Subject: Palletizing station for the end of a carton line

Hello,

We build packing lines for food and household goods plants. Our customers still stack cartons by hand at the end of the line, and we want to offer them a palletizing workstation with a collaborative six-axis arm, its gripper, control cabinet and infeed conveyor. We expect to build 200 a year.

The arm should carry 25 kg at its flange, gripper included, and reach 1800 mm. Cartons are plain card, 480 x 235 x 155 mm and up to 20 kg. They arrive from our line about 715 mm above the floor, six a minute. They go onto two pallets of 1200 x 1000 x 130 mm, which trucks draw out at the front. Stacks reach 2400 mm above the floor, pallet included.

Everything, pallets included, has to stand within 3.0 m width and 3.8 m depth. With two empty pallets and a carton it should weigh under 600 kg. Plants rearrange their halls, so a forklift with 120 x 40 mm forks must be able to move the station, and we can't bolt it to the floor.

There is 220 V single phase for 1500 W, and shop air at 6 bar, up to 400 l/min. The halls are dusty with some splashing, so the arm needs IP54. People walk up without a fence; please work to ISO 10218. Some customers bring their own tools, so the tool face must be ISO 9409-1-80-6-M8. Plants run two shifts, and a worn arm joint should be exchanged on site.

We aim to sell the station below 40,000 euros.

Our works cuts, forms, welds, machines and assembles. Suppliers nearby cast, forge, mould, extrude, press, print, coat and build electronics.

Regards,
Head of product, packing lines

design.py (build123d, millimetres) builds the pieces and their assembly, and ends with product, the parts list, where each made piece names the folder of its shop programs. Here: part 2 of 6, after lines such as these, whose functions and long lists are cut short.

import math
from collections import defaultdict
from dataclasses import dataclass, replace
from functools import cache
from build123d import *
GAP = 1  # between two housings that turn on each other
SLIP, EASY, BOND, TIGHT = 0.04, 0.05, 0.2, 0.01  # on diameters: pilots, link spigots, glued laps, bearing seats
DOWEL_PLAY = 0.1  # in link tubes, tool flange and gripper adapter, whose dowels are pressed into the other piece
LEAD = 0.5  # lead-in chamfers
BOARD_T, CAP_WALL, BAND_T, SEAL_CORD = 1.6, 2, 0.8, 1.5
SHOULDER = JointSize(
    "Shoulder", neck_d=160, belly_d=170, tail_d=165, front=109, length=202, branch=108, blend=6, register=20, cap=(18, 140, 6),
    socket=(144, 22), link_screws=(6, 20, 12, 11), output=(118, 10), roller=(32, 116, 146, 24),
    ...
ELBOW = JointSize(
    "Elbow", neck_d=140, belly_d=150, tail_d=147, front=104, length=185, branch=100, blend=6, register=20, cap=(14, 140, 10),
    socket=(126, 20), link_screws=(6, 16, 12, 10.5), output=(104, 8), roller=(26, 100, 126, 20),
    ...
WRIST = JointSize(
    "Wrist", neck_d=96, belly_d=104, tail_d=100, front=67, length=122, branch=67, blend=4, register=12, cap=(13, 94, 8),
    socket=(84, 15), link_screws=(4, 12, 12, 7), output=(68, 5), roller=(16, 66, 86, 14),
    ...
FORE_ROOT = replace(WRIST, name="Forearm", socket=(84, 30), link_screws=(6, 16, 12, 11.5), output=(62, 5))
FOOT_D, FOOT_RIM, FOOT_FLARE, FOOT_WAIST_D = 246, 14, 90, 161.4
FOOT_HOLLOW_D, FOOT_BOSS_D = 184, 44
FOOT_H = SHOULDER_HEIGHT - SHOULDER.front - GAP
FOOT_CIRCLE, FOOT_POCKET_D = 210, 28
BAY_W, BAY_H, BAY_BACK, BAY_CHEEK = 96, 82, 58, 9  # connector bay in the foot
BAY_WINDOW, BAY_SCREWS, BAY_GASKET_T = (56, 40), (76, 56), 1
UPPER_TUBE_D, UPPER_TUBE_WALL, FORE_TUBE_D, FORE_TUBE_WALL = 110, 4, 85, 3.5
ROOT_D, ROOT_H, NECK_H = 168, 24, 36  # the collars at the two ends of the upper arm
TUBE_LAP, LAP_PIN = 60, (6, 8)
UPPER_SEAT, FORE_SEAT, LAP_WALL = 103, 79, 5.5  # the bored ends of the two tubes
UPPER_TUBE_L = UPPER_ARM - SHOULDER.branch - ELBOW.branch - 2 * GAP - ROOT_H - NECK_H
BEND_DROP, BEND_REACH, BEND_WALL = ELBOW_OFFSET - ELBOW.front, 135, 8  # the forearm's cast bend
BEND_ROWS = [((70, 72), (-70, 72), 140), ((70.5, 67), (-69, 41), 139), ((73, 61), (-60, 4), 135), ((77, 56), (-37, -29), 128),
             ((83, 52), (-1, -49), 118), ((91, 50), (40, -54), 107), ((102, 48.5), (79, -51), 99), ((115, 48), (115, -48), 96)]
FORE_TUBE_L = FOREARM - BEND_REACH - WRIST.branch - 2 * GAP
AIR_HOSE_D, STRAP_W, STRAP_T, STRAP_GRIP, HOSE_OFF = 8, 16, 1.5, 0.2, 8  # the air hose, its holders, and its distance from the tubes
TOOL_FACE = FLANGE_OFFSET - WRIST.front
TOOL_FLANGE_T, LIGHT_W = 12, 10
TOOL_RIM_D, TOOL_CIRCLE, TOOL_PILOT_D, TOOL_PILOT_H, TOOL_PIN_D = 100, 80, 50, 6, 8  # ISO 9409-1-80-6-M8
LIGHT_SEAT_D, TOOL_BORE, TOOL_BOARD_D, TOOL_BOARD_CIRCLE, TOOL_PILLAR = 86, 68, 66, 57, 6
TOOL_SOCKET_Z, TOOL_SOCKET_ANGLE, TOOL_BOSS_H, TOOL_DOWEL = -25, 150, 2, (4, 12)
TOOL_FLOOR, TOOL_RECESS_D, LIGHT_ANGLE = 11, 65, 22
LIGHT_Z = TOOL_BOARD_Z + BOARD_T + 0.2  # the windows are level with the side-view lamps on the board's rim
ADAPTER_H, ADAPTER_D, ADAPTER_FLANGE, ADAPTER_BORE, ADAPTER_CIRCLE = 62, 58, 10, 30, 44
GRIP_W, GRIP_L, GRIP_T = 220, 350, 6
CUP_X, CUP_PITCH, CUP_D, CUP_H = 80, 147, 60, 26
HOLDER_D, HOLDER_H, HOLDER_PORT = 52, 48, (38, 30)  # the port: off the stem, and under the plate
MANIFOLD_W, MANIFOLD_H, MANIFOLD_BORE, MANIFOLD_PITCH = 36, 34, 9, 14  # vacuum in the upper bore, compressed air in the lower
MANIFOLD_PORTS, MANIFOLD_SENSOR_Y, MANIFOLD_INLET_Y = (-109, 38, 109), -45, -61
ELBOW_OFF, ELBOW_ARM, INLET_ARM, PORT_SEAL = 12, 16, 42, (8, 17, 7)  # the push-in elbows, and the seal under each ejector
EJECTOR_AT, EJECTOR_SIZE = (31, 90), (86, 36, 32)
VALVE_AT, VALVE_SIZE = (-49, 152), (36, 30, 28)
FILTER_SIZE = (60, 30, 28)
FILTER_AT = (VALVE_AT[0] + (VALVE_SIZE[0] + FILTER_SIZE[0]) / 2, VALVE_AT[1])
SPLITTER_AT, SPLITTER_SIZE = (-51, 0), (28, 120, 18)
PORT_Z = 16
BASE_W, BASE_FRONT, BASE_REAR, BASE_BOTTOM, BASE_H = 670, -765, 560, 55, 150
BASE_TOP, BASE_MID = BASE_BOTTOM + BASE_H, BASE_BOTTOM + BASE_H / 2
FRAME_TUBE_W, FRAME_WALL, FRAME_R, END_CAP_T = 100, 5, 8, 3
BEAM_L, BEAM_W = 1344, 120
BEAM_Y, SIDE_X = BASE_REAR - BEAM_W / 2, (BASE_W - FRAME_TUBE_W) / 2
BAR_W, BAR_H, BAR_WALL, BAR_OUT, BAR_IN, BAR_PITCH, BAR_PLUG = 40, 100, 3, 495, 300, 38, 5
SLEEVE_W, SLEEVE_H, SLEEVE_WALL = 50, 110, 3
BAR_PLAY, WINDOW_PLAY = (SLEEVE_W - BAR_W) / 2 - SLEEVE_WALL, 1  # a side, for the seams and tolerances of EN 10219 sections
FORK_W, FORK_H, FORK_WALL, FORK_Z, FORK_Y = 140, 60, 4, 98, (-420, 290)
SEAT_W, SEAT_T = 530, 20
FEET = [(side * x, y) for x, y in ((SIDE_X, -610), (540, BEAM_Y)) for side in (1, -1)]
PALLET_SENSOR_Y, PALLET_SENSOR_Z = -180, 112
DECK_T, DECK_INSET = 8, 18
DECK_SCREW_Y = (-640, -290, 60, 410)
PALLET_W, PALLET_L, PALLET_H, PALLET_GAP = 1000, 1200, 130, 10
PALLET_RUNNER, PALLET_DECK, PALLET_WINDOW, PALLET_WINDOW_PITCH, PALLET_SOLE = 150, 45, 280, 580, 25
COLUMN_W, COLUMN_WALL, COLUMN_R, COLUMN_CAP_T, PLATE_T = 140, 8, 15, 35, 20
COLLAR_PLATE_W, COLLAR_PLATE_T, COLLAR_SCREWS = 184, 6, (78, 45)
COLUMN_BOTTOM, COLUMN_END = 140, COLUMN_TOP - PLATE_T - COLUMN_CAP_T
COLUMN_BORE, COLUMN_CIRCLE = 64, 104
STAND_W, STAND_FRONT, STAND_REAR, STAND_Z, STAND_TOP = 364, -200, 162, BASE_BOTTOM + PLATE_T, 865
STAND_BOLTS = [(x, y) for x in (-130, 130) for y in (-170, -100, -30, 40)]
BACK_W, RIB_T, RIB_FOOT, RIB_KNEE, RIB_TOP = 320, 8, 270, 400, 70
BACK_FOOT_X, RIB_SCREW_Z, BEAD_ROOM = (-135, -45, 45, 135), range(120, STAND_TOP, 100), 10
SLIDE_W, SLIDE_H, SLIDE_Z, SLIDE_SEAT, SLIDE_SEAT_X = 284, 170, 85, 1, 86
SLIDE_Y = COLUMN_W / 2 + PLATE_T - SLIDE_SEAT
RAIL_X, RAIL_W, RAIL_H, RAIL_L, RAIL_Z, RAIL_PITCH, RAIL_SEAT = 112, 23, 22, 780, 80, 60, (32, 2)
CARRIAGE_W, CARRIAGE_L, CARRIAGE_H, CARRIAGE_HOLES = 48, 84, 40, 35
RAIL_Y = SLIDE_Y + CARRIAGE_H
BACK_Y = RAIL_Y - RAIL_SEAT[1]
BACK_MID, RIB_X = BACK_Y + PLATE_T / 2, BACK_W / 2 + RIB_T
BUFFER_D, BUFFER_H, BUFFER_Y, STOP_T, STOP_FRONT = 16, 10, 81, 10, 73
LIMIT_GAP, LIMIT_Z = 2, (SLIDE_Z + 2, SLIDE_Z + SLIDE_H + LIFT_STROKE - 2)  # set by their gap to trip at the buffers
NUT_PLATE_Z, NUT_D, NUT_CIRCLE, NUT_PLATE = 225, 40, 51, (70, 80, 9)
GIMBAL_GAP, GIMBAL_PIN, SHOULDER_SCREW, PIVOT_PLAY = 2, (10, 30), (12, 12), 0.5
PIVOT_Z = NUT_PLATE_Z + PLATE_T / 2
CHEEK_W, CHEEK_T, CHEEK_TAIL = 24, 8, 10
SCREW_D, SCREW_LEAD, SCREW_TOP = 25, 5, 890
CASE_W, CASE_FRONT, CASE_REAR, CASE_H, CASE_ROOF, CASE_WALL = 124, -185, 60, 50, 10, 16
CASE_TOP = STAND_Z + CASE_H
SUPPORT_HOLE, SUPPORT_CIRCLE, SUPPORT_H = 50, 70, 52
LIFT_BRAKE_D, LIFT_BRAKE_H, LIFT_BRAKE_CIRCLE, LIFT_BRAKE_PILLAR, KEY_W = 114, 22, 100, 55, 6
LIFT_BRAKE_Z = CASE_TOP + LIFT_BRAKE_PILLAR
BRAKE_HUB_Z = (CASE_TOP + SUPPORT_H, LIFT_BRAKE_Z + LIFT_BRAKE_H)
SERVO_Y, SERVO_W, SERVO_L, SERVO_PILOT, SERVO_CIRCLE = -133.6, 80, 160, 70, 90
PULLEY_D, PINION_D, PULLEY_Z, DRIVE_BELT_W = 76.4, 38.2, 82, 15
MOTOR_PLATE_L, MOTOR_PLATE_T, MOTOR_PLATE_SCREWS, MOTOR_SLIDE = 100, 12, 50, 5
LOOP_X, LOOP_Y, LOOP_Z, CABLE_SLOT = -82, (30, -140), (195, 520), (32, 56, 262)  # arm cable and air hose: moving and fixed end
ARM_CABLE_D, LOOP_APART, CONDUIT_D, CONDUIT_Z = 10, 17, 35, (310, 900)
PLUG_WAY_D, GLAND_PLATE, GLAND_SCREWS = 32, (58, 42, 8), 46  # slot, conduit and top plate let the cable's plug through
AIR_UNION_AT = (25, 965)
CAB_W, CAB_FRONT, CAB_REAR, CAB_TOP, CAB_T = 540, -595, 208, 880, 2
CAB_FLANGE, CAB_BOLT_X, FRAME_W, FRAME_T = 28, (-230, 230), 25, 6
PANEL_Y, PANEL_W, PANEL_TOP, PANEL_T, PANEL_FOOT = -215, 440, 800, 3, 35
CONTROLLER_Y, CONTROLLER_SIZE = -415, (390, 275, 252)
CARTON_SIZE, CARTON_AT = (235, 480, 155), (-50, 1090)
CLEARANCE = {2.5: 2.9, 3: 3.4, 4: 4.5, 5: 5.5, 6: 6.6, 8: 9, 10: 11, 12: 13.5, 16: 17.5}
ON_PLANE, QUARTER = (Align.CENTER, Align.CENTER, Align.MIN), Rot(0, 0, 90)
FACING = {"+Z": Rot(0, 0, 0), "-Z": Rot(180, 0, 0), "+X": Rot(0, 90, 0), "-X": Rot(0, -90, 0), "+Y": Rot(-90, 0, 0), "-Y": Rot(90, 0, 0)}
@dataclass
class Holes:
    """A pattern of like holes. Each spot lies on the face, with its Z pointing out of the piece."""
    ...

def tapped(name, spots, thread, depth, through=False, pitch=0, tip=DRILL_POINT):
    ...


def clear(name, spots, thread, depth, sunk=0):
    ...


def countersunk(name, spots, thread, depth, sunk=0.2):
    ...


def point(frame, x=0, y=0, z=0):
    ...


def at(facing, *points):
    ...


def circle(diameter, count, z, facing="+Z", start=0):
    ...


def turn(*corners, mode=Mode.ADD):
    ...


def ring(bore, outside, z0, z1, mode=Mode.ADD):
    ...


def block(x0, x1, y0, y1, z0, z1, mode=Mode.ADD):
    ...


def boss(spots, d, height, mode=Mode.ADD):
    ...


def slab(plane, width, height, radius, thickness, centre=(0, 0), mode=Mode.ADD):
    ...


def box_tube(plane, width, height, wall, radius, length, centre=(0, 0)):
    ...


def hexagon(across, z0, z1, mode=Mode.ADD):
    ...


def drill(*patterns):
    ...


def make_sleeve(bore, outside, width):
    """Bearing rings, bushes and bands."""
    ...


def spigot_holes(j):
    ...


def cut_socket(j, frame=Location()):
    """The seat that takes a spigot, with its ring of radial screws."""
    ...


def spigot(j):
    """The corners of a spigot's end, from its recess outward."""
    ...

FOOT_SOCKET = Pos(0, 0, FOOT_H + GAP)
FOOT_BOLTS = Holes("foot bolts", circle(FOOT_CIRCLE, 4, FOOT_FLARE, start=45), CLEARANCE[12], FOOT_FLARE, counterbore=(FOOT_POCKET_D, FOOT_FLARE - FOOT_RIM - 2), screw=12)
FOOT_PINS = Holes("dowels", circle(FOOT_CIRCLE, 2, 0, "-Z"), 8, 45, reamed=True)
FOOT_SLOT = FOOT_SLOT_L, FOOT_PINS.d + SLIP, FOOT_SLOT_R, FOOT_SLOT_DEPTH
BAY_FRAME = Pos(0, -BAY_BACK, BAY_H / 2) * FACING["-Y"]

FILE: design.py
BAY_THREADS = tapped("bay cover", [BAY_FRAME * spot for spot in GridLocations(*BAY_SCREWS, 2, 2)], 4, 8, through=True)


def foot_skin():
    """The flared foot with the hood of its connector bay."""
    with BuildPart() as skin:
        with BuildSketch(Plane.XZ):
            with BuildLine():
                Polyline((FOOT_D / 2 - 1, FOOT_RIM), (FOOT_D / 2, 0), (0, 0), (0, FOOT_H), (SHOULDER.neck_d / 2, FOOT_H), (FOOT_WAIST_D / 2, FOOT_FLARE))
                RadiusArc((FOOT_D / 2 - 1, FOOT_RIM), (FOOT_WAIST_D / 2, FOOT_FLARE), 130)
            make_face()
        revolve(axis=Axis.Z)
        for z, width, reach in ((0, BAY_W + 2 * BAY_CHEEK + 4, 110), (BAY_H + 7, BAY_W + 2 * BAY_CHEEK - 2, 82)):
            with BuildSketch(Plane.XY.offset(z)):
                RectangleRounded(width, reach, 5, align=(Align.CENTER, Align.MAX))
        loft()
    return skin.part


def foot_rooms():
    """The hollow inside, less a boss round each bolt pocket; the bay; and the window between them."""
    with BuildPart() as rooms:
        turn((0, 0), (FOOT_HOLLOW_D, 0), (FOOT_HOLLOW_D - 4, FOOT_RIM + 12), (SHOULDER.room_d, FOOT_FLARE - 10), (SHOULDER.room_d, FOOT_H), (0, FOOT_H))
        block(-FOOT_D, FOOT_D, -FOOT_D, 8 - BAY_BACK, 0, BAY_H + 8, Mode.SUBTRACT)
        boss(circle(FOOT_CIRCLE, 4, 0, start=45), FOOT_BOSS_D, FOOT_FLARE, Mode.SUBTRACT)
        slab(Plane.XZ.offset(BAY_BACK), BAY_W, 2 * BAY_H, 6, FOOT_D / 2 - BAY_BACK + 10)
        slab(Plane(BAY_FRAME), *BAY_WINDOW, 6, -8)
        split(bisect_by=Plane.XY)
    return rooms.part


def make_arm_foot():
    """One dowel places it on the column, and the other clocks it in a slot, so that any arm goes on any column."""
    with BuildPart() as foot:
        add(foot_skin())
        add(foot_rooms(), mode=Mode.SUBTRACT)
        cut_socket(SHOULDER, FOOT_SOCKET)
        drill(FOOT_BOLTS, FOOT_PINS, BAY_THREADS)
        slab(Plane.XY, *FOOT_SLOT, FOOT_PINS.spots[1].position, Mode.SUBTRACT)
    return foot.part


BAY_COVER_HOLES = clear("foot", [spot * Pos(0, 0, CAB_T) for spot in GridLocations(*BAY_SCREWS, 2, 2)], 4, CAB_T)


def make_bay_cover():
    """Shuts the side outlet, as the cable comes up through the column."""
    with BuildPart() as cover:
        slab(Plane.XY, BAY_W - 6, BAY_H - 8, 5, CAB_T)
        drill(BAY_COVER_HOLES)
    return cover.part


def make_bay_gasket():
    """The cover squeezes it by a fifth."""
    with BuildPart() as gasket:
        slab(Plane.XY, BAY_W - 6, BAY_H - 8, 5, BAY_GASKET_T)
        slab(Plane.XY, *BAY_WINDOW, 6, BAY_GASKET_T, mode=Mode.SUBTRACT)
        drill(BAY_COVER_HOLES)
    return gasket.part


def tube_lap(seat, z):
    """The corners of the sleeve that is bonded into a link tube."""
    return (seat - BOND, z), (seat - BOND, z + TUBE_LAP, 1), (seat - 2 * LAP_WALL, z + TUBE_LAP, LEAD)


def lap_pins(diameter, *starts, play=0):
    """Four dowels in each lap set the link's two axes parallel while the glue cures, and back the bond up."""
    return Holes("lap pins", [spot for z in starts for spot in circle(diameter, 4, z + TUBE_LAP / 2, "+X", 45)], LAP_PIN[0] + play, LAP_WALL + 1, reamed=True)


def tube_pins(outside, length):
    return lap_pins(outside, 0, length - TUBE_LAP, play=DOWEL_PLAY)


def link_tube(outside, wall, seat, length):
    bore, lap = outside - 2 * wall, TUBE_LAP + 1
    with BuildPart() as tube:
        turn((seat, 0, LEAD), (outside, 0), (outside, length), (seat, length, LEAD), (seat, length - lap), (bore, length - lap), (bore, lap), (seat, lap))
        drill(tube_pins(outside, length))
    return tube.part


def make_upper_arm_root():
    with BuildPart() as root:
        turn(*spigot(SHOULDER), (SHOULDER.socket[0] - EASY, 0), (ROOT_D, 0, 1), (ROOT_D, ROOT_H, -18), *tube_lap(UPPER_SEAT, ROOT_H),
             (UPPER_SEAT - 2 * LAP_WALL, ROOT_H - 8), (SHOULDER.output[0], 3))
        drill(spigot_holes(SHOULDER), lap_pins(UPPER_SEAT, ROOT_H))
    return root.part


def make_upper_arm_neck():
    with BuildPart() as neck:
        turn(*spigot(ELBOW), (ELBOW.socket[0] - EASY, 0), (ELBOW.neck_d, 0, LEAD), (ELBOW.neck_d, 10, -30), (UPPER_TUBE_D + 4, NECK_H, -1.5),
             *tube_lap(UPPER_SEAT, NECK_H), (UPPER_SEAT - 2 * LAP_WALL, 8), (ELBOW.output[0], 2))
        drill(spigot_holes(ELBOW), lap_pins(UPPER_SEAT, NECK_H))
    return neck.part


def make_forearm_root():
    with BuildPart() as root:
        turn(*spigot(FORE_ROOT), (FORE_ROOT.socket[0] - EASY, 0), *tube_lap(FORE_SEAT, 0), (FORE_SEAT - 2 * LAP_WALL, 10), (FORE_ROOT.output[0], 4))
        drill(spigot_holes(FORE_ROOT), lap_pins(FORE_SEAT, 0))
    return root.part


def make_forearm_end():
    with BuildPart() as end:
        turn(*spigot(WRIST), (WRIST.socket[0] - EASY, 0), *tube_lap(FORE_SEAT, 0))
        drill(spigot_holes(WRIST), lap_pins(FORE_SEAT, 0))
    return end.part


def make_upper_arm_tube(): return link_tube(UPPER_TUBE_D, UPPER_TUBE_WALL, UPPER_SEAT, UPPER_TUBE_L)
def make_forearm_tube(): return link_tube(FORE_TUBE_D, FORE_TUBE_WALL, FORE_SEAT, FORE_TUBE_L)


UPPER_TUBE_PINS, FORE_TUBE_PINS = tube_pins(UPPER_TUBE_D, UPPER_TUBE_L), tube_pins(FORE_TUBE_D, FORE_TUBE_L)
BEND_MOUTH = Pos(BEND_REACH + GAP, 0, -BEND_DROP) * FACING["+X"]


@cache
def bend_body(wall=0):
    """The forearm's bend, or with a wall the room in it. Its large mouth lies under the origin."""
    rims = []
    for inner, outer, width in BEND_ROWS:
        a, b = (Vector(x, 0, z - BEND_DROP) for x, z in (inner, outer))
        rims.append((Plane((a + b) / 2, x_dir=a - b, z_dir=(b - a).cross(Vector(0, 1, 0))), (a - b).length / 2 - wall, width / 2 - wall))
    with BuildPart() as body:
        for plane, depth, width in rims:
            with BuildSketch(plane):
                Circle(width) if math.isclose(depth, width) else Ellipse(depth, width)
        loft()
        (large, large_r, _), (small, small_r, _) = rims[0], rims[-1]
        boss(at("+Z", large.origin), 2 * large_r, -GAP - large.origin.Z)
        boss(at("+X", small.origin), 2 * small_r, BEND_REACH - small.origin.X)
    return body.part


def make_forearm_bend():
    with BuildPart() as bend:
        add(bend_body())
        add(bend_body(BEND_WALL), mode=Mode.SUBTRACT)
        cut_socket(ELBOW)
        cut_socket(FORE_ROOT, BEND_MOUTH)
    return bend.part


def make_hose_holder(tube_d):
    """A rubber strap that is buckled tight round a link tube, with an eye on its +X side; the buckle is left off"""
    with BuildPart() as holder:
        with BuildSketch():
            Circle(tube_d / 2 + STRAP_T)
            with Locations((tube_d / 2 + HOSE_OFF, 0)):
                RectangleRounded(2 * HOSE_OFF + 1, AIR_HOSE_D + 6, 3)
                Circle(AIR_HOSE_D / 2, mode=Mode.SUBTRACT)
            Circle(tube_d / 2 - STRAP_GRIP, mode=Mode.SUBTRACT)
        extrude(amount=STRAP_W / 2, both=True)
    return holder.part


TOOL_SEAT, TOOL_BOSS_TOP = TOOL_FLANGE_T - TOOL_FACE, TOOL_FLANGE_T + TOOL_BOSS_H
TOOL_HEAD_THREADS = tapped("tool flange", circle((LIGHT_SEAT_D + TOOL_BORE) / 2, 6, TOOL_SEAT, "-Z", 46), 4, 10)
TOOL_DOWELS = Holes("dowels", circle((LIGHT_SEAT_D + TOOL_BORE) / 2, 3, TOOL_SEAT, "-Z", 61)[:2], TOOL_DOWEL[0], TOOL_DOWEL[1] / 2, through=False, reamed=True)
TOOL_SOCKET_THREAD = tapped("tool socket", circle(WRIST.neck_d, 1, TOOL_SOCKET_Z, "+X", TOOL_SOCKET_ANGLE), 10, 15, through=True, pitch=1)
LIGHT_WINDOWS = Holes("light windows", circle(LIGHT_SEAT_D, 6, LIGHT_Z - TOOL_FACE, "+X", LIGHT_ANGLE), 6, 10)


def make_tool_head():
    shoulder = TOOL_SEAT + LIGHT_W + 0.1
    with BuildPart() as head:
        turn((TOOL_BORE, TOOL_SEAT, LEAD), (LIGHT_SEAT_D - SLIP, TOOL_SEAT, LEAD), (LIGHT_SEAT_D - SLIP, shoulder), (WRIST.neck_d, shoulder, LEAD),
             (WRIST.neck_d, -GAP), (TOOL_BORE, -GAP))
        cut_socket(WRIST)
        drill(TOOL_HEAD_THREADS, TOOL_DOWELS, TOOL_SOCKET_THREAD, LIGHT_WINDOWS)
    return head.part


def make_light_ring():
    with BuildPart() as light:
        turn((LIGHT_SEAT_D + 0.2, 0, LEAD), (WRIST.neck_d + 2, 0, 1), (WRIST.neck_d + 2, LIGHT_W, 1), (LIGHT_SEAT_D + 0.2, LIGHT_W, LEAD))
    return light.part


def tool_spots(z):
    return circle(TOOL_CIRCLE, 6, z, "-Z", 30)


TOOL_FLANGE_HOLES = [clear("tool head", [Pos(0, 0, -TOOL_SEAT) * spot for spot in TOOL_HEAD_THREADS.spots], 4, TOOL_FLANGE_T, sunk=4.5),
                     tapped("tool screws", tool_spots(0), 8, TOOL_FLANGE_T, through=True),
                     Holes("tool pin", circle(TOOL_CIRCLE, 1, 0, "-Z"), TOOL_PIN_D, 8, through=False, reamed=True),
                     tapped("board pillars", circle(TOOL_BOARD_CIRCLE, 3, 0, "-Z", 70), 3, TOOL_FLOOR, through=True),
                     Holes("dowels", [Pos(0, 0, -TOOL_SEAT) * spot for spot in TOOL_DOWELS.spots], TOOL_DOWEL[0] + DOWEL_PLAY, TOOL_FLANGE_T, reamed=True)]


def make_tool_flange():
    """Its face is ISO 9409-1-80-6-M8. A boss centres it in the tool head, and two dowels clock it."""
    with BuildPart() as flange:
        turn((0, TOOL_PILOT_H), (TOOL_PILOT_D, TOOL_PILOT_H), (TOOL_PILOT_D, 0, LEAD), (TOOL_RIM_D, 0, 1), (TOOL_RIM_D, TOOL_FLANGE_T, LEAD),
             (TOOL_BORE - SLIP, TOOL_FLANGE_T), (TOOL_BORE - SLIP, TOOL_BOSS_TOP, 0.3), (TOOL_RECESS_D, TOOL_BOSS_TOP), (TOOL_RECESS_D, TOOL_FLOOR), (0, TOOL_FLOOR))
        drill(*TOOL_FLANGE_HOLES)
    return flange.part


TOOL_BOARD_HOLES = Holes("pillars", circle(TOOL_BOARD_CIRCLE, 3, BOARD_T, start=70), 3.2, BOARD_T, screw=3)


def make_tool_board():
    with BuildPart() as board:
        ring(0, TOOL_BOARD_D, 0, BOARD_T)
        drill(TOOL_BOARD_HOLES)
    return board.part


def make_panel_socket(thread, behind, nose_d, nose):
    """A round socket with a hexagon collar; the panel's face is z = 0."""
    with BuildPart() as socket:
        ring(0, thread, -behind, 0)
        hexagon(thread + 3, 0, 3)
        ring(0, nose_d, 3, nose)
    return socket.part


# ---------------------------------------------------------------- Gripper (the plate's top face is z = 0)

ADAPTER_HOLES = [clear("tool screws", tool_spots(ADAPTER_H - ADAPTER_FLANGE), 8, ADAPTER_FLANGE),
                 Holes("tool pin", circle(TOOL_CIRCLE, 1, ADAPTER_H - ADAPTER_FLANGE, "-Z"), TOOL_PIN_D + DOWEL_PLAY, ADAPTER_FLANGE, reamed=True),
                 tapped("gripper plate", circle(ADAPTER_CIRCLE, 4, 0, "-Z", 45), 6, 15)]


def make_gripper_adapter():
    flange, top = ADAPTER_H - ADAPTER_FLANGE, ADAPTER_H + TOOL_PILOT_H - 1
    with BuildPart() as adapter:
        turn((ADAPTER_BORE - 10, -4), (ADAPTER_BORE - 5 - SLIP, -4, LEAD), (ADAPTER_BORE - 5 - SLIP, 0), (ADAPTER_D, 0, LEAD), (ADAPTER_D, flange, -3),
             (WRIST.neck_d, flange, LEAD), (WRIST.neck_d, ADAPTER_H, LEAD), (TOOL_PILOT_D - SLIP, ADAPTER_H), (TOOL_PILOT_D - SLIP, top, LEAD),
             (ADAPTER_BORE + 10, top), (ADAPTER_BORE + 10, 24), (ADAPTER_BORE - 10, 24))
        drill(*ADAPTER_HOLES)
    return adapter.part


def block_holes(size):
    """The two screws through an ejector, valve, filter or splitter box."""
    length, width, height = size
    across = [(side * (length / 2 - 5), side * (width / 2 - 5), height) for side in (1, -1)]
    return clear("gripper plate", at("+Z", *across), 4, height, sunk=height - 14.5)


def both_ends(place):
    return [Pos(place[0], side * place[1]) for side in (-1, 1)]


CUP_PLACES = [Pos(x, y) * Rot(0, 0, 180 * (y > 0)) for x in (CUP_X, -CUP_X) for y in (-CUP_PITCH, 0, CUP_PITCH)]
GRIPPER_BLOCKS = {"Ejector": (EJECTOR_SIZE, both_ends(EJECTOR_AT)), "Air valve": (VALVE_SIZE, both_ends(VALVE_AT)),
                  "Air filter": (FILTER_SIZE, both_ends(FILTER_AT)), "Splitter box": (SPLITTER_SIZE, [Pos(*SPLITTER_AT)])}
MANIFOLD_SCREWS = [(x, y) for x in (-12, 12) for y in (-125, 125)]
SUCTION_PORTS = both_ends((0, EJECTOR_AT[1]))
GRIPPER_PLATE_HOLES = [
    countersunk("adapter", circle(ADAPTER_CIRCLE, 4, -GRIP_T, "-Z", 45), 6, GRIP_T),
    Holes("adapter pilot", at("-Z", (0, 0, -GRIP_T)), ADAPTER_BORE - 5, GRIP_T, reamed=True),
    Holes("cup holders", [place * Pos(0, 0, -GRIP_T) * FACING["-Z"] for place in CUP_PLACES], 12.2, GRIP_T),
    tapped("manifold and blocks", at("-Z", *((x, y, -GRIP_T) for x, y in MANIFOLD_SCREWS), *(
        (*point(place * spot)[:2], -GRIP_T) for size, places in GRIPPER_BLOCKS.values() for place in places for spot in block_holes(size).spots)), 4, GRIP_T, through=True)]


def make_gripper_plate():
    with BuildPart() as plate:
        with BuildSketch():
            RectangleRounded(GRIP_W, GRIP_L, 8)
            with Locations((50, 0)):
                SlotOverall(30, 10, mode=Mode.SUBTRACT)
            with Locations((-CUP_X, -CUP_PITCH / 2), (-CUP_X, CUP_PITCH / 2)):
                SlotOverall(50, 20, rotation=90, mode=Mode.SUBTRACT)
            with Locations(*SUCTION_PORTS, (-MANIFOLD_W / 2 - ELBOW_OFF, MANIFOLD_INLET_Y)):
                Circle(PORT_SEAL[1] / 2 + 0.5, mode=Mode.SUBTRACT)
        extrude(amount=-GRIP_T)
        drill(*GRIPPER_PLATE_HOLES)
    return plate.part


MANIFOLD_Z = -GRIP_T - MANIFOLD_H / 2
VACUUM_Z, AIR_Z = MANIFOLD_Z + MANIFOLD_PITCH / 2, MANIFOLD_Z - MANIFOLD_PITCH / 2


def manifold_ends(z):
    return at("-Y", (0, -GRIP_L / 2, z)) + at("+Y", (0, GRIP_L / 2, z))


MANIFOLD_HOLES = [
    clear("gripper plate", at("-Z", *((x, y, -GRIP_T - MANIFOLD_H) for x, y in MANIFOLD_SCREWS)), 4, MANIFOLD_H),
    tapped("cup ports", [spot for facing, side in (("+X", 1), ("-X", -1)) for spot in at(facing, *((side * MANIFOLD_W / 2, y, VACUUM_Z) for y in MANIFOLD_PORTS))], 6, 13),
    tapped("sensor port", at("-X", (-MANIFOLD_W / 2, MANIFOLD_SENSOR_Y, VACUUM_Z)), 6, 13),
    tapped("air outlets", manifold_ends(AIR_Z), 10, 10, pitch=1),
    tapped("plugs", manifold_ends(VACUUM_Z), 10, 10, pitch=1),
    tapped("air inlet", at("-X", (-MANIFOLD_W / 2, MANIFOLD_INLET_Y, AIR_Z)), 10, 13, pitch=1),
    Holes("suction ports", [port * Pos(0, 0, -GRIP_T) for port in SUCTION_PORTS], PORT_SEAL[0], -GRIP_T - VACUUM_Z, through=False)]


def manifold_section():
    with BuildSketch() as outline:
        Rectangle(MANIFOLD_W, MANIFOLD_H)
        with GridLocations(0, MANIFOLD_PITCH, 1, 2):
            Circle(MANIFOLD_BORE / 2, mode=Mode.SUBTRACT)
    return outline.sketch


def make_manifold():
    with BuildPart() as manifold:
        extrude(Pos(0, 0, MANIFOLD_Z) * (Plane.XZ * manifold_section()), GRIP_L / 2, both=True)
        drill(*MANIFOLD_HOLES)
    return manifold.part


def make_cup_fitting():
    """Always open, so that one uncovered cup lets the manifold's vacuum fall to 40 kPa, under the 45 at which the switch reports a grip."""
    with BuildPart() as fitting:
        ring(0, 6, -6, 0)
        hexagon(12, 0, 8)
        ring(0, 11, 8, 15)
        Hole(2)
    return fitting.part


def make_elbow_fitting(thread, arm=ELBOW_ARM, bore=4):
    """Its hose leaves along +X."""
    with BuildPart() as fitting:
        ring(0, thread, -6, 0)
        hexagon(13, 0, 5)
        ring(0, bore + 8, 5, ELBOW_OFF + bore / 2 + 4)
        boss(at("+X", (0, 0, ELBOW_OFF)), bore + 7, arm)
        ring(0, bore, -6, ELBOW_OFF + bore / 2 + 0.5, Mode.SUBTRACT)
        boss(at("+X", (0, 0, ELBOW_OFF)), bore - 0.2, arm, Mode.SUBTRACT)
    return fitting.part


def make_port_plug():
    with BuildPart() as plug:
        turn((0, 1), (10, 1), (10, -7, LEAD), (0, -7))
        hexagon(5, -3, 1, Mode.SUBTRACT)
    return plug.part


HOLDER_SIDE = Pos(0, HOLDER_D / 2, -HOLDER_PORT[1]) * FACING["+Y"]
HOLDER_THREADS = [tapped("hose", [HOLDER_SIDE], 6, 8, through=True), tapped("cup", at("-Z", (0, 0, -HOLDER_H)), 10, 10, through=True, pitch=1)]


def make_cup_holder():
    """A sprung level compensator with a side port; its shoulder is z = 0."""
    with BuildPart() as holder:
        turn((0, 18), (12, 18, 1), (12, 0), (26, 0), (26, -16), (HOLDER_D, -16, 3), (HOLDER_D, -44, 3), (22, -44), (22, -HOLDER_H),
             (6, -HOLDER_H), (6, -26), (0, -26))
        drill(*HOLDER_THREADS, Holes("passage", [HOLDER_SIDE], 4, HOLDER_D / 2))
    return holder.part


def make_suction_cup():
    """Plain card leaks 1.9 l/min a kPa under the six of them, and the two ejectors keep 55 kPa against that: 810 N.
    A 20 kg carton needs 396 N at 5 m/s2 sideways, to which the controller holds every swing and stop."""
    with BuildPart() as cup:
        turn((6, 8), (10, 8), (10, 0), (24, 0), (24, -3), (CUP_D - 6, -10, -2), (38, -17), (CUP_D, 1 - CUP_H), (CUP_D, -CUP_H), (CUP_D - 4, -CUP_H),
             (32, -17), (CUP_D - 17, -10), (18, -5), (6, -5))
    return cup.part


def make_gripper_block(size, ports=()):
    """A bought valve, filter or splitter box, with its air ports on the faces named."""
    with BuildPart() as unit:
        slab(Plane.XY, size[0], size[1], 3, size[2])
        drill(block_holes(size))
        for facing in ports:
            boss(at(facing, (0, 0, PORT_Z)), 4, max(size), Mode.SUBTRACT)
        if ports:
            block(-3, 3, -3, 3, PORT_Z - 3, PORT_Z + 3, Mode.SUBTRACT)
    return unit.part


def make_ejector():
    """Air comes in at -X and leaves by the silencer at +X; it sucks through its underside. Its nozzles are drawn as a plain bore"""
    with BuildPart() as ejector:
        add(make_gripper_block(EJECTOR_SIZE, ["-X"]))
        boss(at("+X", (-EJECTOR_AT[0] - 6, 0, PORT_Z)), 14, EJECTOR_SIZE[0], Mode.SUBTRACT)
        boss([Pos(-EJECTOR_AT[0], 0)], PORT_SEAL[0], PORT_Z, Mode.SUBTRACT)
    return ejector.part


def make_vacuum_sensor():
    with BuildPart() as sensor:
        ring(0, 6, -6, 0)
        hexagon(13, 0, 6)
        ring(0, 13, 6, 28)
    return sensor.part


# ---------------------------------------------------------------- Base

SIDE_TUBE_HOLES = [
    tapped("deck", at("+Z", *((0, y, BASE_TOP) for y in DECK_SCREW_Y)), 5, FRAME_WALL, through=True),
    clear("foot", at("-Z", (0, FEET[0][1], BASE_BOTTOM)), 16, FRAME_WALL),
    tapped("pallet sensor", [spot for facing, side in (("+X", 1), ("-X", -1)) for spot in at(facing, (side * FRAME_TUBE_W / 2, PALLET_SENSOR_Y, PALLET_SENSOR_Z))],
           18, FRAME_WALL, through=True, pitch=1),
    Holes("hangers and drains for coating", at("+X", *((FRAME_TUBE_W / 2, y + side * 100, FORK_Z) for y in FORK_Y for side in (-1, 1))), 8, FRAME_TUBE_W)]
FORK_WINDOW, FORK_WINDOW_Z = (FORK_W + 2 * WINDOW_PLAY, FORK_H + 2 * WINDOW_PLAY, FRAME_R), FORK_Z + WINDOW_PLAY  # the pocket lies on the sill

def make_side_tube():
    rear = BASE_REAR - BEAM_W
    with BuildPart() as tube:
        box_tube(Plane.XZ.offset(-rear), FRAME_TUBE_W, BASE_H, FRAME_WALL, FRAME_R, rear - BASE_FRONT - FRAME_TUBE_W, (0, BASE_MID))
        for y in FORK_Y:
            slab(Plane.YZ.offset(-FRAME_TUBE_W / 2), *FORK_WINDOW, FRAME_TUBE_W, (y, FORK_WINDOW_Z), Mode.SUBTRACT)
        drill(*SIDE_TUBE_HOLES)
    return tube.part


def cross_tube(width, height, wall, length, holes=()):
    with BuildPart() as tube:
        box_tube(Plane.YZ.offset(-length / 2), width, height, wall, FRAME_R, length)
        drill(*holes)
    return tube.part


def lock_spots(y):
    """Each screw pins its extension bar through the near wall, and presses the far wall against the sleeve."""
    return at("+Y", *((side * (BEAM_L / 2 - BAR_PITCH), y, -BAR_PLAY) for side in (1, -1)))


REAR_BEAM_HOLES = [clear("bar lock", lock_spots(BEAM_W / 2), 10, FRAME_WALL),
                   clear("feet", at("-Z", *((x, 0, -BASE_H / 2) for x, _ in FEET[2:])), 16, FRAME_WALL)]
BAR_SLEEVE_HOLES = [Holes("bar lock", lock_spots(SLEEVE_W / 2), 13, SLEEVE_WALL)]
BAR_HOLES = [Holes("lock holes", at("+Y", *((k * BAR_PITCH, BAR_W / 2, 0) for k in (-3, -2, -1, 1, 2, 3))), 12, BAR_WALL),
             Holes("setting marks", at("-Y", *((k * BAR_PITCH, -BAR_W / 2, 0) for k in (1, 2, 3))), 8, BAR_WALL)]


def make_front_tube(): return cross_tube(FRAME_TUBE_W, BASE_H, FRAME_WALL, BASE_W - 2 * END_CAP_T)
def make_rear_beam(): return cross_tube(BEAM_W, BASE_H, FRAME_WALL, BEAM_L - 2 * END_CAP_T, REAR_BEAM_HOLES)
def make_fork_pocket(): return cross_tube(FORK_W, FORK_H, FORK_WALL, BASE_W)
def make_bar_sleeve(): return cross_tube(SLEEVE_W, SLEEVE_H, SLEEVE_WALL, BEAM_L, BAR_SLEEVE_HOLES)


def make_front_tube_cap():
    with BuildPart() as cap:
        slab(Plane.XY, BASE_H - 2, FRAME_TUBE_W - 2, FRAME_R - 1, END_CAP_T)
    return cap.part


def make_beam_cap():
    with BuildPart() as cap:
        slab(Plane.XY, BASE_H - 2, BEAM_W - 2, FRAME_R - 1, END_CAP_T)
        slab(Plane.XY, SLEEVE_H + 2 * WINDOW_PLAY, SLEEVE_W + 2 * WINDOW_PLAY, FRAME_R, END_CAP_T, (-WINDOW_PLAY, 0), Mode.SUBTRACT)
    return cap.part


def make_extension_bar():
    with BuildPart() as bar:
        box_tube(Plane.YZ.offset(-BAR_IN), BAR_W, BAR_H, BAR_WALL, 2 * BAR_WALL, BAR_IN + BAR_OUT)
        drill(*BAR_HOLES)
    return bar.part


def make_bar_plug():
    """Its ribs are drawn as a plain tight shank"""
    with BuildPart() as plug:
        slab(Plane.YZ, BAR_W, BAR_H, 2 * BAR_WALL, BAR_PLUG)
        box_tube(Plane.YZ, BAR_W - 2 * BAR_WALL + 0.1, BAR_H - 2 * BAR_WALL + 0.1, 2, BAR_WALL, -15)
    return plug.part


def make_levelling_foot(pad_d, thread, height, sole=0):
    with BuildPart() as foot:
        turn((0, sole), (pad_d, sole, 1), (pad_d, 9), (2 * thread, 18), (thread, 18), (thread, height, 1), (0, height))
        hexagon(thread + 7 + (thread > 10), 18, 24)
    return foot.part


SEAT_HOLES = [tapped("stand", at("+Z", *((x, y, SEAT_T) for x, y in STAND_BOLTS)), 12, SEAT_T, through=True)]


def make_column_seat():
    with BuildPart() as seat:
        slab(Plane.XY, SEAT_W, STAND_REAR - STAND_FRONT, 10, SEAT_T, (0, (STAND_REAR + STAND_FRONT) / 2))
        slab(Plane.XY, 170, 230, 30, SEAT_T, (0, -30), Mode.SUBTRACT)
        drill(*SEAT_HOLES)
    return seat.part


CAB_BOLTS = [(x, y) for y in (CAB_FRONT + CAB_FLANGE - 11, CAB_REAR - CAB_FLANGE + 11) for x in CAB_BOLT_X]
PANEL_BOLTS = [(x, PANEL_Y - PANEL_FOOT + 12) for x in (-205, 0, 205)]
CONTROLLER_BOLTS = [(x * (CONTROLLER_SIZE[0] / 2 + 14), CONTROLLER_Y + y) for x in (-1, 1) for y in (-100, 100)]
DECK_HOLES = [countersunk("frame", at("+Z", *((x, y, DECK_T) for x in (-SIDE_X, SIDE_X) for y in DECK_SCREW_Y)), 5, DECK_T),
              tapped("cabinet", at("+Z", *((x, y, DECK_T) for x, y in CAB_BOLTS + PANEL_BOLTS + CONTROLLER_BOLTS)), 8, DECK_T, through=True)]


def make_deck():
    with BuildPart() as deck:
        slab(Plane.XY, BASE_W - 2 * DECK_INSET, BASE_REAR - BASE_FRONT - 1.5 * DECK_INSET, 4, DECK_T, (0, (BASE_REAR + BASE_FRONT) / 2))
        slab(Plane.XY, STAND_W + 20, STAND_REAR - STAND_FRONT + 20, 10, DECK_T, (0, (STAND_REAR + STAND_FRONT) / 2 + 5), Mode.SUBTRACT)
        drill(*DECK_HOLES)
    return deck.part


def make_pallet():
    """A flat-top pallet on three runners."""
    tunnel = (PALLET_W - 3 * PALLET_RUNNER) / 2
    with BuildPart() as pallet:
        Box(PALLET_W, PALLET_L, PALLET_H, align=ON_PLANE)
        with GridLocations(tunnel + PALLET_RUNNER, 0, 2, 1):
            Box(tunnel, PALLET_L, PALLET_H - PALLET_DECK, align=ON_PLANE, mode=Mode.SUBTRACT)
        with Locations((0, 0, PALLET_SOLE)), GridLocations(0, PALLET_WINDOW_PITCH, 1, 2):
            Box(PALLET_W, PALLET_WINDOW, PALLET_H - PALLET_DECK - PALLET_SOLE, align=ON_PLANE, mode=Mode.SUBTRACT)
    return pallet.part


def make_carton():
    with BuildPart() as carton:
        Box(*CARTON_SIZE, align=ON_PLANE)
        fillet(carton.edges(), 3)
    return carton.part


# ---------------------------------------------------------------- Column (in place, as lowered)

CASE_BOLTS = [(x * (CASE_W - CASE_WALL) / 2, y) for x in (-1, 1) for y in (CASE_FRONT + 15, -88, CASE_REAR - 15)]
BUFFERS = [(x, BUFFER_Y) for x in (-RAIL_X, RAIL_X)]
STAND_FOOT_HOLES = [clear("seat", at("+Z", *((x, y, STAND_Z) for x, y in STAND_BOLTS)), 12, PLATE_T),
                    tapped("buffers", at("+Z", *((x, y, STAND_Z) for x, y in BUFFERS)), 6, PLATE_T, through=True),
                    clear("belt case", at("-Z", *((x, y, BASE_BOTTOM) for x, y in CASE_BOLTS)), 6, PLATE_T, sunk=7),
                    clear("stand back", at("-Z", *((x, BACK_MID, BASE_BOTTOM) for x in BACK_FOOT_X)), 10, PLATE_T, sunk=11)]


def make_stand_foot():
    with BuildPart() as foot:
        slab(Plane.XY.offset(BASE_BOTTOM), STAND_W, STAND_REAR - STAND_FRONT, 10, PLATE_T, (0, (STAND_REAR + STAND_FRONT) / 2))
        drill(*STAND_FOOT_HOLES)
    return foot.part


def rib_spots(facing, x):
    return at(facing, *((x, BACK_MID, z) for z in RIB_SCREW_Z))


RAIL_SCREW_Z = [RAIL_Z + RAIL_PITCH * (k + 0.5) for k in range(RAIL_L // RAIL_PITCH)]
STOP_SCREWS = [(x, BACK_MID) for x in (-140, -50, 50, 140)]
STAND_BACK_HOLES = [tapped("rails", at("-Y", *((x, BACK_Y, z) for x in (-RAIL_X, RAIL_X) for z in RAIL_SCREW_Z)), 6, PLATE_T, through=True),
                    tapped("limit switches", at("-Y", *((0, BACK_Y, z) for z in LIMIT_Z)), 12, PLATE_T, through=True, pitch=1),
                    tapped("stop plate", at("+Z", *((x, y, STAND_TOP) for x, y in STOP_SCREWS)), 8, 18),
                    tapped("ribs", [spot for facing, side in (("+X", 1), ("-X", -1)) for spot in rib_spots(facing, side * BACK_W / 2)], 10, 19),
                    tapped("foot", at("-Z", *((x, BACK_MID, STAND_Z) for x in BACK_FOOT_X)), 10, 18),
                    Holes("clamps and hangers", at("-Y", *((x, BACK_Y, z) for x in (-60, 60) for z in (STAND_Z + 120, STAND_TOP - 120))), 8, PLATE_T)]
RAIL_SEAT_X = RAIL_X + (RAIL_SEAT[0] - RAIL_W) / 2  # each rail lies against the inner shoulder of its seat


def back_blank(stock=0):
    """With stock on the three edges that are milled. The lower corners clear the ribs' weld beads."""
    with BuildPart() as blank:
        block(-BACK_W / 2 - stock, BACK_W / 2 + stock, BACK_Y, BACK_Y + PLATE_T, STAND_Z - stock, STAND_TOP)
        chamfer(blank.edges().filter_by(Axis.Y).group_by(Axis.Z)[0], BEAD_ROOM + 2 * stock)
    return blank.part


def make_stand_back():
    """Finished as a flat plate, and screwed into the weldment of foot and ribs, so that no weld draws its rail seats."""
    with BuildPart() as back:
        add(back_blank())
        for x in (-RAIL_SEAT_X, RAIL_SEAT_X):
            block(x - RAIL_SEAT[0] / 2, x + RAIL_SEAT[0] / 2, BACK_Y, RAIL_Y, STAND_Z, STAND_TOP, Mode.SUBTRACT)
        drill(*STAND_BACK_HOLES)
    return back.part


RIB_HOLES = clear("stand back", rib_spots("+X", RIB_T / 2), 10, RIB_T)


def make_stand_rib():
    rear = BACK_Y + PLATE_T
    with BuildPart() as rib:
        with BuildSketch(Plane.YZ):
            Polygon((rear - RIB_FOOT, STAND_Z), (rear, STAND_Z), (rear, STAND_TOP), (rear - RIB_TOP, STAND_TOP), (rear - RIB_FOOT, RIB_KNEE), align=None)
            with Locations((0, RIB_KNEE - 135)):
                RectangleRounded(130, 250, 25, mode=Mode.SUBTRACT)
        extrude(amount=RIB_T / 2, both=True)
        drill(RIB_HOLES, RIB_THREADS)
    return rib.part


STOP_PLATE_HOLES = [countersunk("stand", at("+Z", *((x, y, STAND_TOP + STOP_T) for x, y in STOP_SCREWS)), 8, STOP_T),
                    tapped("buffers", at("+Z", *((x, y, STAND_TOP + STOP_T) for x, y in BUFFERS)), 6, STOP_T, through=True)]


def make_stop_plate():
    rear = BACK_Y + PLATE_T + 4
    with BuildPart() as plate:
        slab(Plane.XY.offset(STAND_TOP), BACK_W - 10, rear - STOP_FRONT, 5, STOP_T, (0, (rear + STOP_FRONT) / 2))
        slab(Plane.XY.offset(STAND_TOP), COLLAR_PLATE_W + 12, COLLAR_PLATE_W + 12, 10, STOP_T, mode=Mode.SUBTRACT)
        drill(*STOP_PLATE_HOLES)
    return plate.part


def make_buffer():
    with BuildPart() as buffer:
        turn((0, -8), (6, -8), (6, 0), (BUFFER_D, 0), (BUFFER_D - 2, BUFFER_H), (0, BUFFER_H))
    return buffer.part


RAIL_HOLES = clear("stand", at("-Y", *((0, RAIL_Y - RAIL_H, z) for z in RAIL_SCREW_Z)), 6, RAIL_H, sunk=9)


def rail_section(play):
    """A size 25 profile rail, waisted for the balls."""
    side = [(RAIL_W / 2, 0), (RAIL_W / 2, 8), (RAIL_W / 2 - 3, 11), (RAIL_W / 2 - 3, 14), (RAIL_W / 2, 17), (RAIL_W / 2, RAIL_H + play)]
    with BuildSketch() as outline:
        Polygon(*((-x - play, RAIL_Y - y) for x, y in side), *((x + play, RAIL_Y - y) for x, y in reversed(side)), align=None)
    return outline.sketch


def make_guide_rail():
    with BuildPart() as rail:
        extrude(Pos(0, 0, RAIL_Z) * rail_section(0), RAIL_L, dir=(0, 0, 1))
        drill(RAIL_HOLES)
    return rail.part


CARRIAGE_PLACES = [Pos(x, 0, z) for x in (-RAIL_X, RAIL_X) for z in (SLIDE_Z + CARRIAGE_L / 2, SLIDE_Z + SLIDE_H - CARRIAGE_L / 2)]
CARRIAGE_THREADS = tapped("slide plate", [Pos(0, SLIDE_Y) * FACING["-Y"] * spot for spot in GridLocations(CARRIAGE_HOLES, CARRIAGE_HOLES, 2, 2)], 6, 9, through=True)


def make_carriage():
    with BuildPart() as carriage:
        block(-CARRIAGE_W / 2, CARRIAGE_W / 2, SLIDE_Y, RAIL_Y - 5.5, -29, 29)
        block(1 - CARRIAGE_W / 2, CARRIAGE_W / 2 - 1, SLIDE_Y + 1, RAIL_Y - 5.5, -CARRIAGE_L / 2, CARRIAGE_L / 2)
        extrude(rail_section(0.03), CARRIAGE_L, both=True, mode=Mode.SUBTRACT)
        drill(CARRIAGE_THREADS)
    return carriage.part


SLIDE_PLATE_HOLES = [clear("carriages", [Pos(0, COLUMN_W / 2 - SLIDE_Y) * place * spot for place in CARRIAGE_PLACES for spot in CARRIAGE_THREADS.spots], 6, PLATE_T - SLIDE_SEAT),
                     Holes("clamps and hangers", at("-Y", *((x, COLUMN_W / 2, COLUMN_BOTTOM - 20) for x in (-60, 60))), 9, PLATE_T)]


def make_slide_plate():
    with BuildPart() as plate:
        slab(Plane.XZ.offset(-COLUMN_W / 2), SLIDE_W, SLIDE_H, 5, -PLATE_T, (0, SLIDE_Z + SLIDE_H / 2))
        for side in (-1, 1):
            block(side * SLIDE_SEAT_X, side * SLIDE_W, SLIDE_Y, SLIDE_Y + SLIDE_SEAT, SLIDE_Z, SLIDE_Z + SLIDE_H, Mode.SUBTRACT)
        drill(*SLIDE_PLATE_HOLES)
    return plate.part


def make_slide_cheek():
    """Leads the arm's moment from the lift tube's side wall into the slide plate. Its tail carries the plate's weld past the tube's foot."""
    with BuildPart() as cheek:
        block(-CHEEK_T / 2, CHEEK_T / 2, COLUMN_W / 2 - CHEEK_W, COLUMN_W / 2, COLUMN_BOTTOM - CHEEK_TAIL, SLIDE_Z + SLIDE_H)
        chamfer(cheek.edges().filter_by(Axis.X).group_by(Axis.Y)[0], 5)
    return cheek.part


def pivots(across, z=PIVOT_Z, angle=0):
    """The two ends of one of the gimbal's axes."""
    return circle(across, 2, z, "+X", angle)


def cable_clamp_holes(z):
    return at("+Z", (-8, 0, z), (8, 0, z))


MOVING_CLAMP = Pos(-COLUMN_W / 2, LOOP_Y[0], LOOP_Z[0]) * FACING["-X"]
AIR_UNION = Pos(AIR_UNION_AT[0], COLUMN_W / 2, AIR_UNION_AT[1]) * FACING["+Y"]
LIFT_TUBE_HOLES = [Holes("gimbal", pivots(COLUMN_W, PIVOT_Z - PIVOT_PLAY / 2), SHOULDER_SCREW[0] + PIVOT_PLAY, COLUMN_WALL),
                   tapped("air union", [AIR_UNION], 16, COLUMN_WALL, through=True, pitch=1.5),
                   tapped("cable clamp", [MOVING_CLAMP * spot for spot in cable_clamp_holes(0)], 5, COLUMN_WALL, through=True)]


def make_lift_tube():
    """Its foot is open for the ball screw, so the wall alone keeps it square under the arm's swing."""
    width, length, z = CABLE_SLOT
    with BuildPart() as tube:
        box_tube(Plane.XY.offset(COLUMN_BOTTOM), COLUMN_W, COLUMN_W, COLUMN_WALL, COLUMN_R, COLUMN_END - COLUMN_BOTTOM)
        slab(Plane.YZ.offset(-COLUMN_W / 2), width, length, 8, COLUMN_WALL, (LOOP_Y[0], z), Mode.SUBTRACT)
        drill(*LIFT_TUBE_HOLES)
    return tube.part


def make_cable_conduit():
    """Keeps arm cable and air hose off the ball screw."""
    return make_sleeve(CONDUIT_D - 3, CONDUIT_D, CONDUIT_Z[1] - CONDUIT_Z[0])


COLUMN_CAP_HOLES = [tapped("top plate", circle(COLUMN_CIRCLE, 8, COLUMN_CAP_T, start=22.5), 10, 20)]


def make_column_cap():
    with BuildPart() as cap:
        slab(Plane.XY, COLUMN_W, COLUMN_W, COLUMN_R, COLUMN_CAP_T)
        Hole(COLUMN_BORE / 2)
        drill(*COLUMN_CAP_HOLES)
    return cap.part


TOP_PLATE_HOLES = [clear("column cap", circle(COLUMN_CIRCLE, 8, PLATE_T, start=22.5), 10, PLATE_T, sunk=10.5),
                   tapped("arm foot", circle(FOOT_CIRCLE, 4, PLATE_T, start=45), 12, PLATE_T, through=True),
                   Holes("dowels", circle(FOOT_CIRCLE, 2, PLATE_T), 8, PLATE_T, reamed=True),
                   tapped("cable gland", circle(GLAND_SCREWS, 2, PLATE_T), 4, 10)]
GLAND_HOLES = clear("top plate", circle(GLAND_SCREWS, 2, GLAND_PLATE[2]), 4, GLAND_PLATE[2])


def make_top_plate():
    with BuildPart() as plate:
        ring(PLUG_WAY_D, FOOT_D + 4, 0, PLATE_T)
        drill(*TOP_PLATE_HOLES)
    return plate.part


def make_cable_gland():
    """Its two halves, latched shut on the cable behind the plug, as one piece"""
    length, width, height = GLAND_PLATE
    with BuildPart() as gland:
        slab(Plane.XY, length, width, 8, height)
        turn((0, height), (24, height), (24, 2 * height, 2), (0, 2 * height))
        Hole(ARM_CABLE_D / 2)
        drill(GLAND_HOLES)
    return gland.part


def make_air_union():
    """The hose's end is drawn out through the tube's wall, and the union is pushed onto it before it is screwed in."""
    with BuildPart() as union:
        add(make_panel_socket(16, 12, 14, 16))
        Hole(3)
    return union.part


def ball_nut_spots(z):
    """DIN 69051, form B."""
    return [spot for k, spot in enumerate(circle(NUT_CIRCLE, 8, z, "-Z", 90)) if k % 4]


GIMBAL_W = COLUMN_W - 2 * (COLUMN_WALL + GIMBAL_GAP)
GIMBAL_WINDOW = (NUT_PLATE[0] + GIMBAL_GAP, NUT_PLATE[1] + GIMBAL_GAP, NUT_PLATE[2])
NUT_PLATE_HOLES = [tapped("ball nut", ball_nut_spots(NUT_PLATE_Z), 6, PLATE_T, through=True),
                   Holes("gimbal pins", pivots(NUT_PLATE[1], PIVOT_Z + PIVOT_PLAY / 2, 90), GIMBAL_PIN[0] + PIVOT_PLAY, 12, through=False)]
GIMBAL_HOLES = [tapped("lift tube", pivots(GIMBAL_W), 10, (GIMBAL_W - GIMBAL_WINDOW[0]) / 2, through=True),
                Holes("gimbal pins", pivots(GIMBAL_W, angle=90), GIMBAL_PIN[0], (GIMBAL_W - GIMBAL_WINDOW[1]) / 2, reamed=True)]


def make_shoulder_screw():
    """ISO 7379."""
    d, length = SHOULDER_SCREW
    with BuildPart() as screw:
        turn((0, -16), (10, -16, 0.8), (10, 0), (d - 0.03, 0), (d - 0.03, length), (18, length), (18, length + 9, 0.8), (0, length + 9))
        hexagon(6, length + 4, length + 9, Mode.SUBTRACT)
    return screw.part


def make_nut_plate():
    """It rocks on the gimbal ring's two pins."""
    with BuildPart() as plate:
        slab(Plane.XY.offset(NUT_PLATE_Z), *NUT_PLATE, PLATE_T)
        drill(Holes("ball nut", at("-Z", (0, 0, NUT_PLATE_Z)), NUT_D, PLATE_T, countersink=NUT_D + 2 * LEAD), *NUT_PLATE_HOLES)
    return plate.part


def make_gimbal_ring():
    """It stands clear of the tube's raw walls and seam, and carries the tube on two shoulder screws, square to its pins, so that nothing cocks the ball nut.
    All four pivots lie in holes 0.5 too large, whose play the column's weight takes up."""
    with BuildPart() as gimbal:
        slab(Plane.XY.offset(NUT_PLATE_Z), GIMBAL_W, GIMBAL_W, COLUMN_R, PLATE_T)
        slab(Plane.XY.offset(NUT_PLATE_Z), *GIMBAL_WINDOW, PLATE_T, mode=Mode.SUBTRACT)
        drill(*GIMBAL_HOLES)
    return gimbal.part


BALL_NUT_HOLES = clear("nut plate", ball_nut_spots(NUT_PLATE_Z - 10), 6, 10)


def make_ball_nut():
    bore, body, z = SCREW_D + 0.1, NUT_D - SLIP, NUT_PLATE_Z
    with BuildPart() as nut:
        turn((bore, z - 10), (62, z - 10), (62, z), (body, z), (body, z + 41, 1), (bore, z + 41))
        drill(BALL_NUT_HOLES)
    return nut.part


def make_ball_screw():
    """With the key for the brake's hub, DIN 6885 A 6x6x20."""
    shoulder, neck = BRAKE_HUB_Z[1], PULLEY_Z + 28
    with BuildPart() as screw:
        turn((0, PULLEY_Z), (17, PULLEY_Z, LEAD), (17, neck), (20, neck, LEAD), (20, shoulder), (SCREW_D, shoulder), (SCREW_D, SCREW_TOP, 2), (0, SCREW_TOP))
        block(7.5, 10, -10, 10, PULLEY_Z, neck, Mode.SUBTRACT)
        with BuildSketch(Plane.YZ), Locations((0, sum(BRAKE_HUB_Z) / 2)):
            SlotOverall(20, KEY_W, rotation=90)
        extrude(amount=12.5)
    return screw.part


LIFT_BRAKE_HOLES = clear("pillars", circle(LIFT_BRAKE_CIRCLE, 4, LIFT_BRAKE_H, start=45), 6, LIFT_BRAKE_H, sunk=6)


def make_lift_brake_body():
    """Springs close it on the ball screw itself, so that the column stays up without the belt."""
    with BuildPart() as brake:
        turn((34, 0), (LIFT_BRAKE_D, 0, LEAD), (LIFT_BRAKE_D, LIFT_BRAKE_H, LEAD), (34, LIFT_BRAKE_H), (34, 9), (84, 9), (84, 4), (34, 4))
        drill(LIFT_BRAKE_HOLES)
    return brake.part


def make_lift_brake_disc():
    """With its keyed hub, which the shaft nut clamps between the bearings and the screw's shoulder."""
    start, end = (z - LIFT_BRAKE_Z for z in BRAKE_HUB_Z)
    with BuildPart() as disc:
        turn((20, start), (32, start), (32, 4.2), (82, 4.2), (82, 8.8), (32, 8.8), (32, end), (20, end, LEAD))
        block(0, 12.8, -KEY_W / 2, KEY_W / 2, start, end, Mode.SUBTRACT)
    return disc.part


SUPPORT_HOLES = clear("belt case", circle(SUPPORT_CIRCLE, 4, 22, start=45), 6, 22, sunk=7)


def make_support_housing():
    """It floats on its screws until the ball nut has been run down to it."""
    with BuildPart() as housing:
        turn((36, 0), (85, 0), (85, 22, 1), (57, 22), (57, SUPPORT_H - 1, 1),
             (30.2, SUPPORT_H - 1), (30.2, 40.05), (36.1, 40.05), (36.1, 11.95), (30.2, 11.95), (30.2, 1), (36, 1))
        drill(SUPPORT_HOLES)
    return housing.part


def make_support_rings():
    """The inner rings of the two angular contact bearings, with their spacers."""
    with BuildPart() as rings:
        turn((20, 0), (30, 0), (30, 12), (36, 12), (36, 40), (30, 40), (30, SUPPORT_H), (20, SUPPORT_H))
    return rings.part


SERVO_AXIS = Pos(0, SERVO_Y)
SERVO_HOLES = clear("motor plate", circle(SERVO_CIRCLE, 4, 8, start=45), 6, 8)
SET_SCREW_Z = 23.5
CASE_STEP_Y, CASE_STEP_Z = SERVO_Y + MOTOR_PLATE_L / 2 + MOTOR_SLIDE + 1, CASE_TOP - MOTOR_PLATE_T
MOTOR_PLATE_BOLTS = [(x * (CASE_W - CASE_WALL) / 2, SERVO_Y + y * MOTOR_PLATE_SCREWS / 2) for x in (-1, 1) for y in (-1, 1)]
MOTOR_PLATE_SLOTS = clear("belt case", at("+Z", *((x, y, CASE_TOP) for x, y in MOTOR_PLATE_BOLTS)), 8, MOTOR_PLATE_T)
MOTOR_PLATE_THREADS = tapped("servo", [SERVO_AXIS * spot for spot in circle(SERVO_CIRCLE, 4, CASE_TOP, start=45)], 6, MOTOR_PLATE_T, through=True)
BELT_CASE_HOLES = [tapped("stand", at("-Z", *((x, y, STAND_Z) for x, y in CASE_BOLTS)), 6, 15),
                   Holes("set screw access", at("+X", (CASE_W / 2, 0, PULLEY_Z + SET_SCREW_Z)), 10, CASE_WALL),
                   tapped("screw support", circle(SUPPORT_CIRCLE, 4, CASE_TOP, start=45), 6, CASE_ROOF, through=True),
                   tapped("motor plate", at("+Z", *((x, y, CASE_STEP_Z) for x, y in MOTOR_PLATE_BOLTS)), 8, 17),
                   tapped("brake pillars", circle(LIFT_BRAKE_CIRCLE, 4, CASE_TOP, start=45), 6, CASE_ROOF, through=True)]
CASE_POCKET = (CASE_W - 2 * CASE_WALL, CASE_REAR - CASE_FRONT - CASE_WALL, 12)


def make_belt_case():
    with BuildPart() as case:
        block(-CASE_W / 2, CASE_W / 2, CASE_FRONT, CASE_REAR, STAND_Z, CASE_TOP)
        slab(Plane.XY.offset(STAND_Z), *CASE_POCKET, CASE_H - CASE_ROOF, (0, (CASE_FRONT + CASE_REAR) / 2), Mode.SUBTRACT)
        block(-CASE_W, CASE_W, CASE_FRONT, CASE_STEP_Y, CASE_STEP_Z, CASE_TOP, Mode.SUBTRACT)
        drill(Holes("shaft nut", at("+Z", (0, 0, CASE_TOP)), SUPPORT_HOLE, CASE_ROOF, countersink=SUPPORT_HOLE + 2 * LEAD), *BELT_CASE_HOLES)
    return case.part


def make_motor_plate():
    """Slides to tension the belt. With the column down on its buffers it lifts off with the servo, and the belt slips out under the screw's pulley."""
    with BuildPart() as plate:
        with BuildSketch(Plane.XY.offset(CASE_STEP_Z)):
            with Locations((0, SERVO_Y)):
                RectangleRounded(CASE_W + 16, MOTOR_PLATE_L, 6)
                Circle(SERVO_PILOT / 2 + 0.2, mode=Mode.SUBTRACT)
            with Locations(*MOTOR_PLATE_BOLTS):
                SlotCenterToCenter(2 * MOTOR_SLIDE, CLEARANCE[8], rotation=90, mode=Mode.SUBTRACT)
        extrude(amount=MOTOR_PLATE_T)
        drill(MOTOR_PLATE_THREADS)
    return plate.part


def make_servo_case():
    with BuildPart() as case:
        slab(Plane.XY, SERVO_W, SERVO_W, 5, SERVO_L)
        with Locations(*circle(SERVO_CIRCLE + 20, 4, 8, start=45)):
            Box(34, 40, SERVO_L, align=ON_PLANE, mode=Mode.SUBTRACT)
        turn((0, -3), (SERVO_PILOT - SLIP, -3, LEAD), (SERVO_PILOT - SLIP, 0), (0, 0))
        turn((0, -3), (19.1, -3), (19.1, 19.95), (41, 19.95), (41, 100.05), (0, 100.05), mode=Mode.SUBTRACT)
        boss(at("+Z", (-18, 0, SERVO_L), (18, 0, SERVO_L)), 20, 12)
        drill(SERVO_HOLES)
    return case.part


def make_servo_shaft():
    end, neck = PULLEY_Z - CASE_TOP + 4, PULLEY_Z + 28 - CASE_TOP
    with BuildPart() as shaft:
        turn((0, end), (19, end, LEAD), (19, 20), (40, 20), (40, 100), (0, 100))
        block(8.5, 10, -10, 10, end, neck, Mode.SUBTRACT)
    return shaft.part


def pulley_thread(bore):
    return tapped("set screw", at("+X", (17, 0, SET_SCREW_Z)), 5, 18 - bore / 2, through=True)


def make_pulley(pitch_d, bore):
    """A flanged HTD pulley, drawn at its pitch circle."""
    with BuildPart() as pulley:
        turn((bore, 0), (pitch_d + 6, 0), (pitch_d + 6, 1.5), (pitch_d, 1.5), (pitch_d, DRIVE_BELT_W + 2.5), (pitch_d + 6, DRIVE_BELT_W + 2.5),
             (pitch_d + 6, DRIVE_BELT_W + 4), (34, DRIVE_BELT_W + 4), (34, 28), (bore, 28))
        block(bore / 2 - 1, bore / 2 + 1, -6, 6, 0, 28)
        drill(pulley_thread(bore))
    return pulley.part


def make_set_screw():
    with BuildPart() as screw:
        turn((0, 0), (5, 0), (5, -8, 0.7), (0, -8))
        hexagon(2.5, -2, 0, Mode.SUBTRACT)
    return screw.part
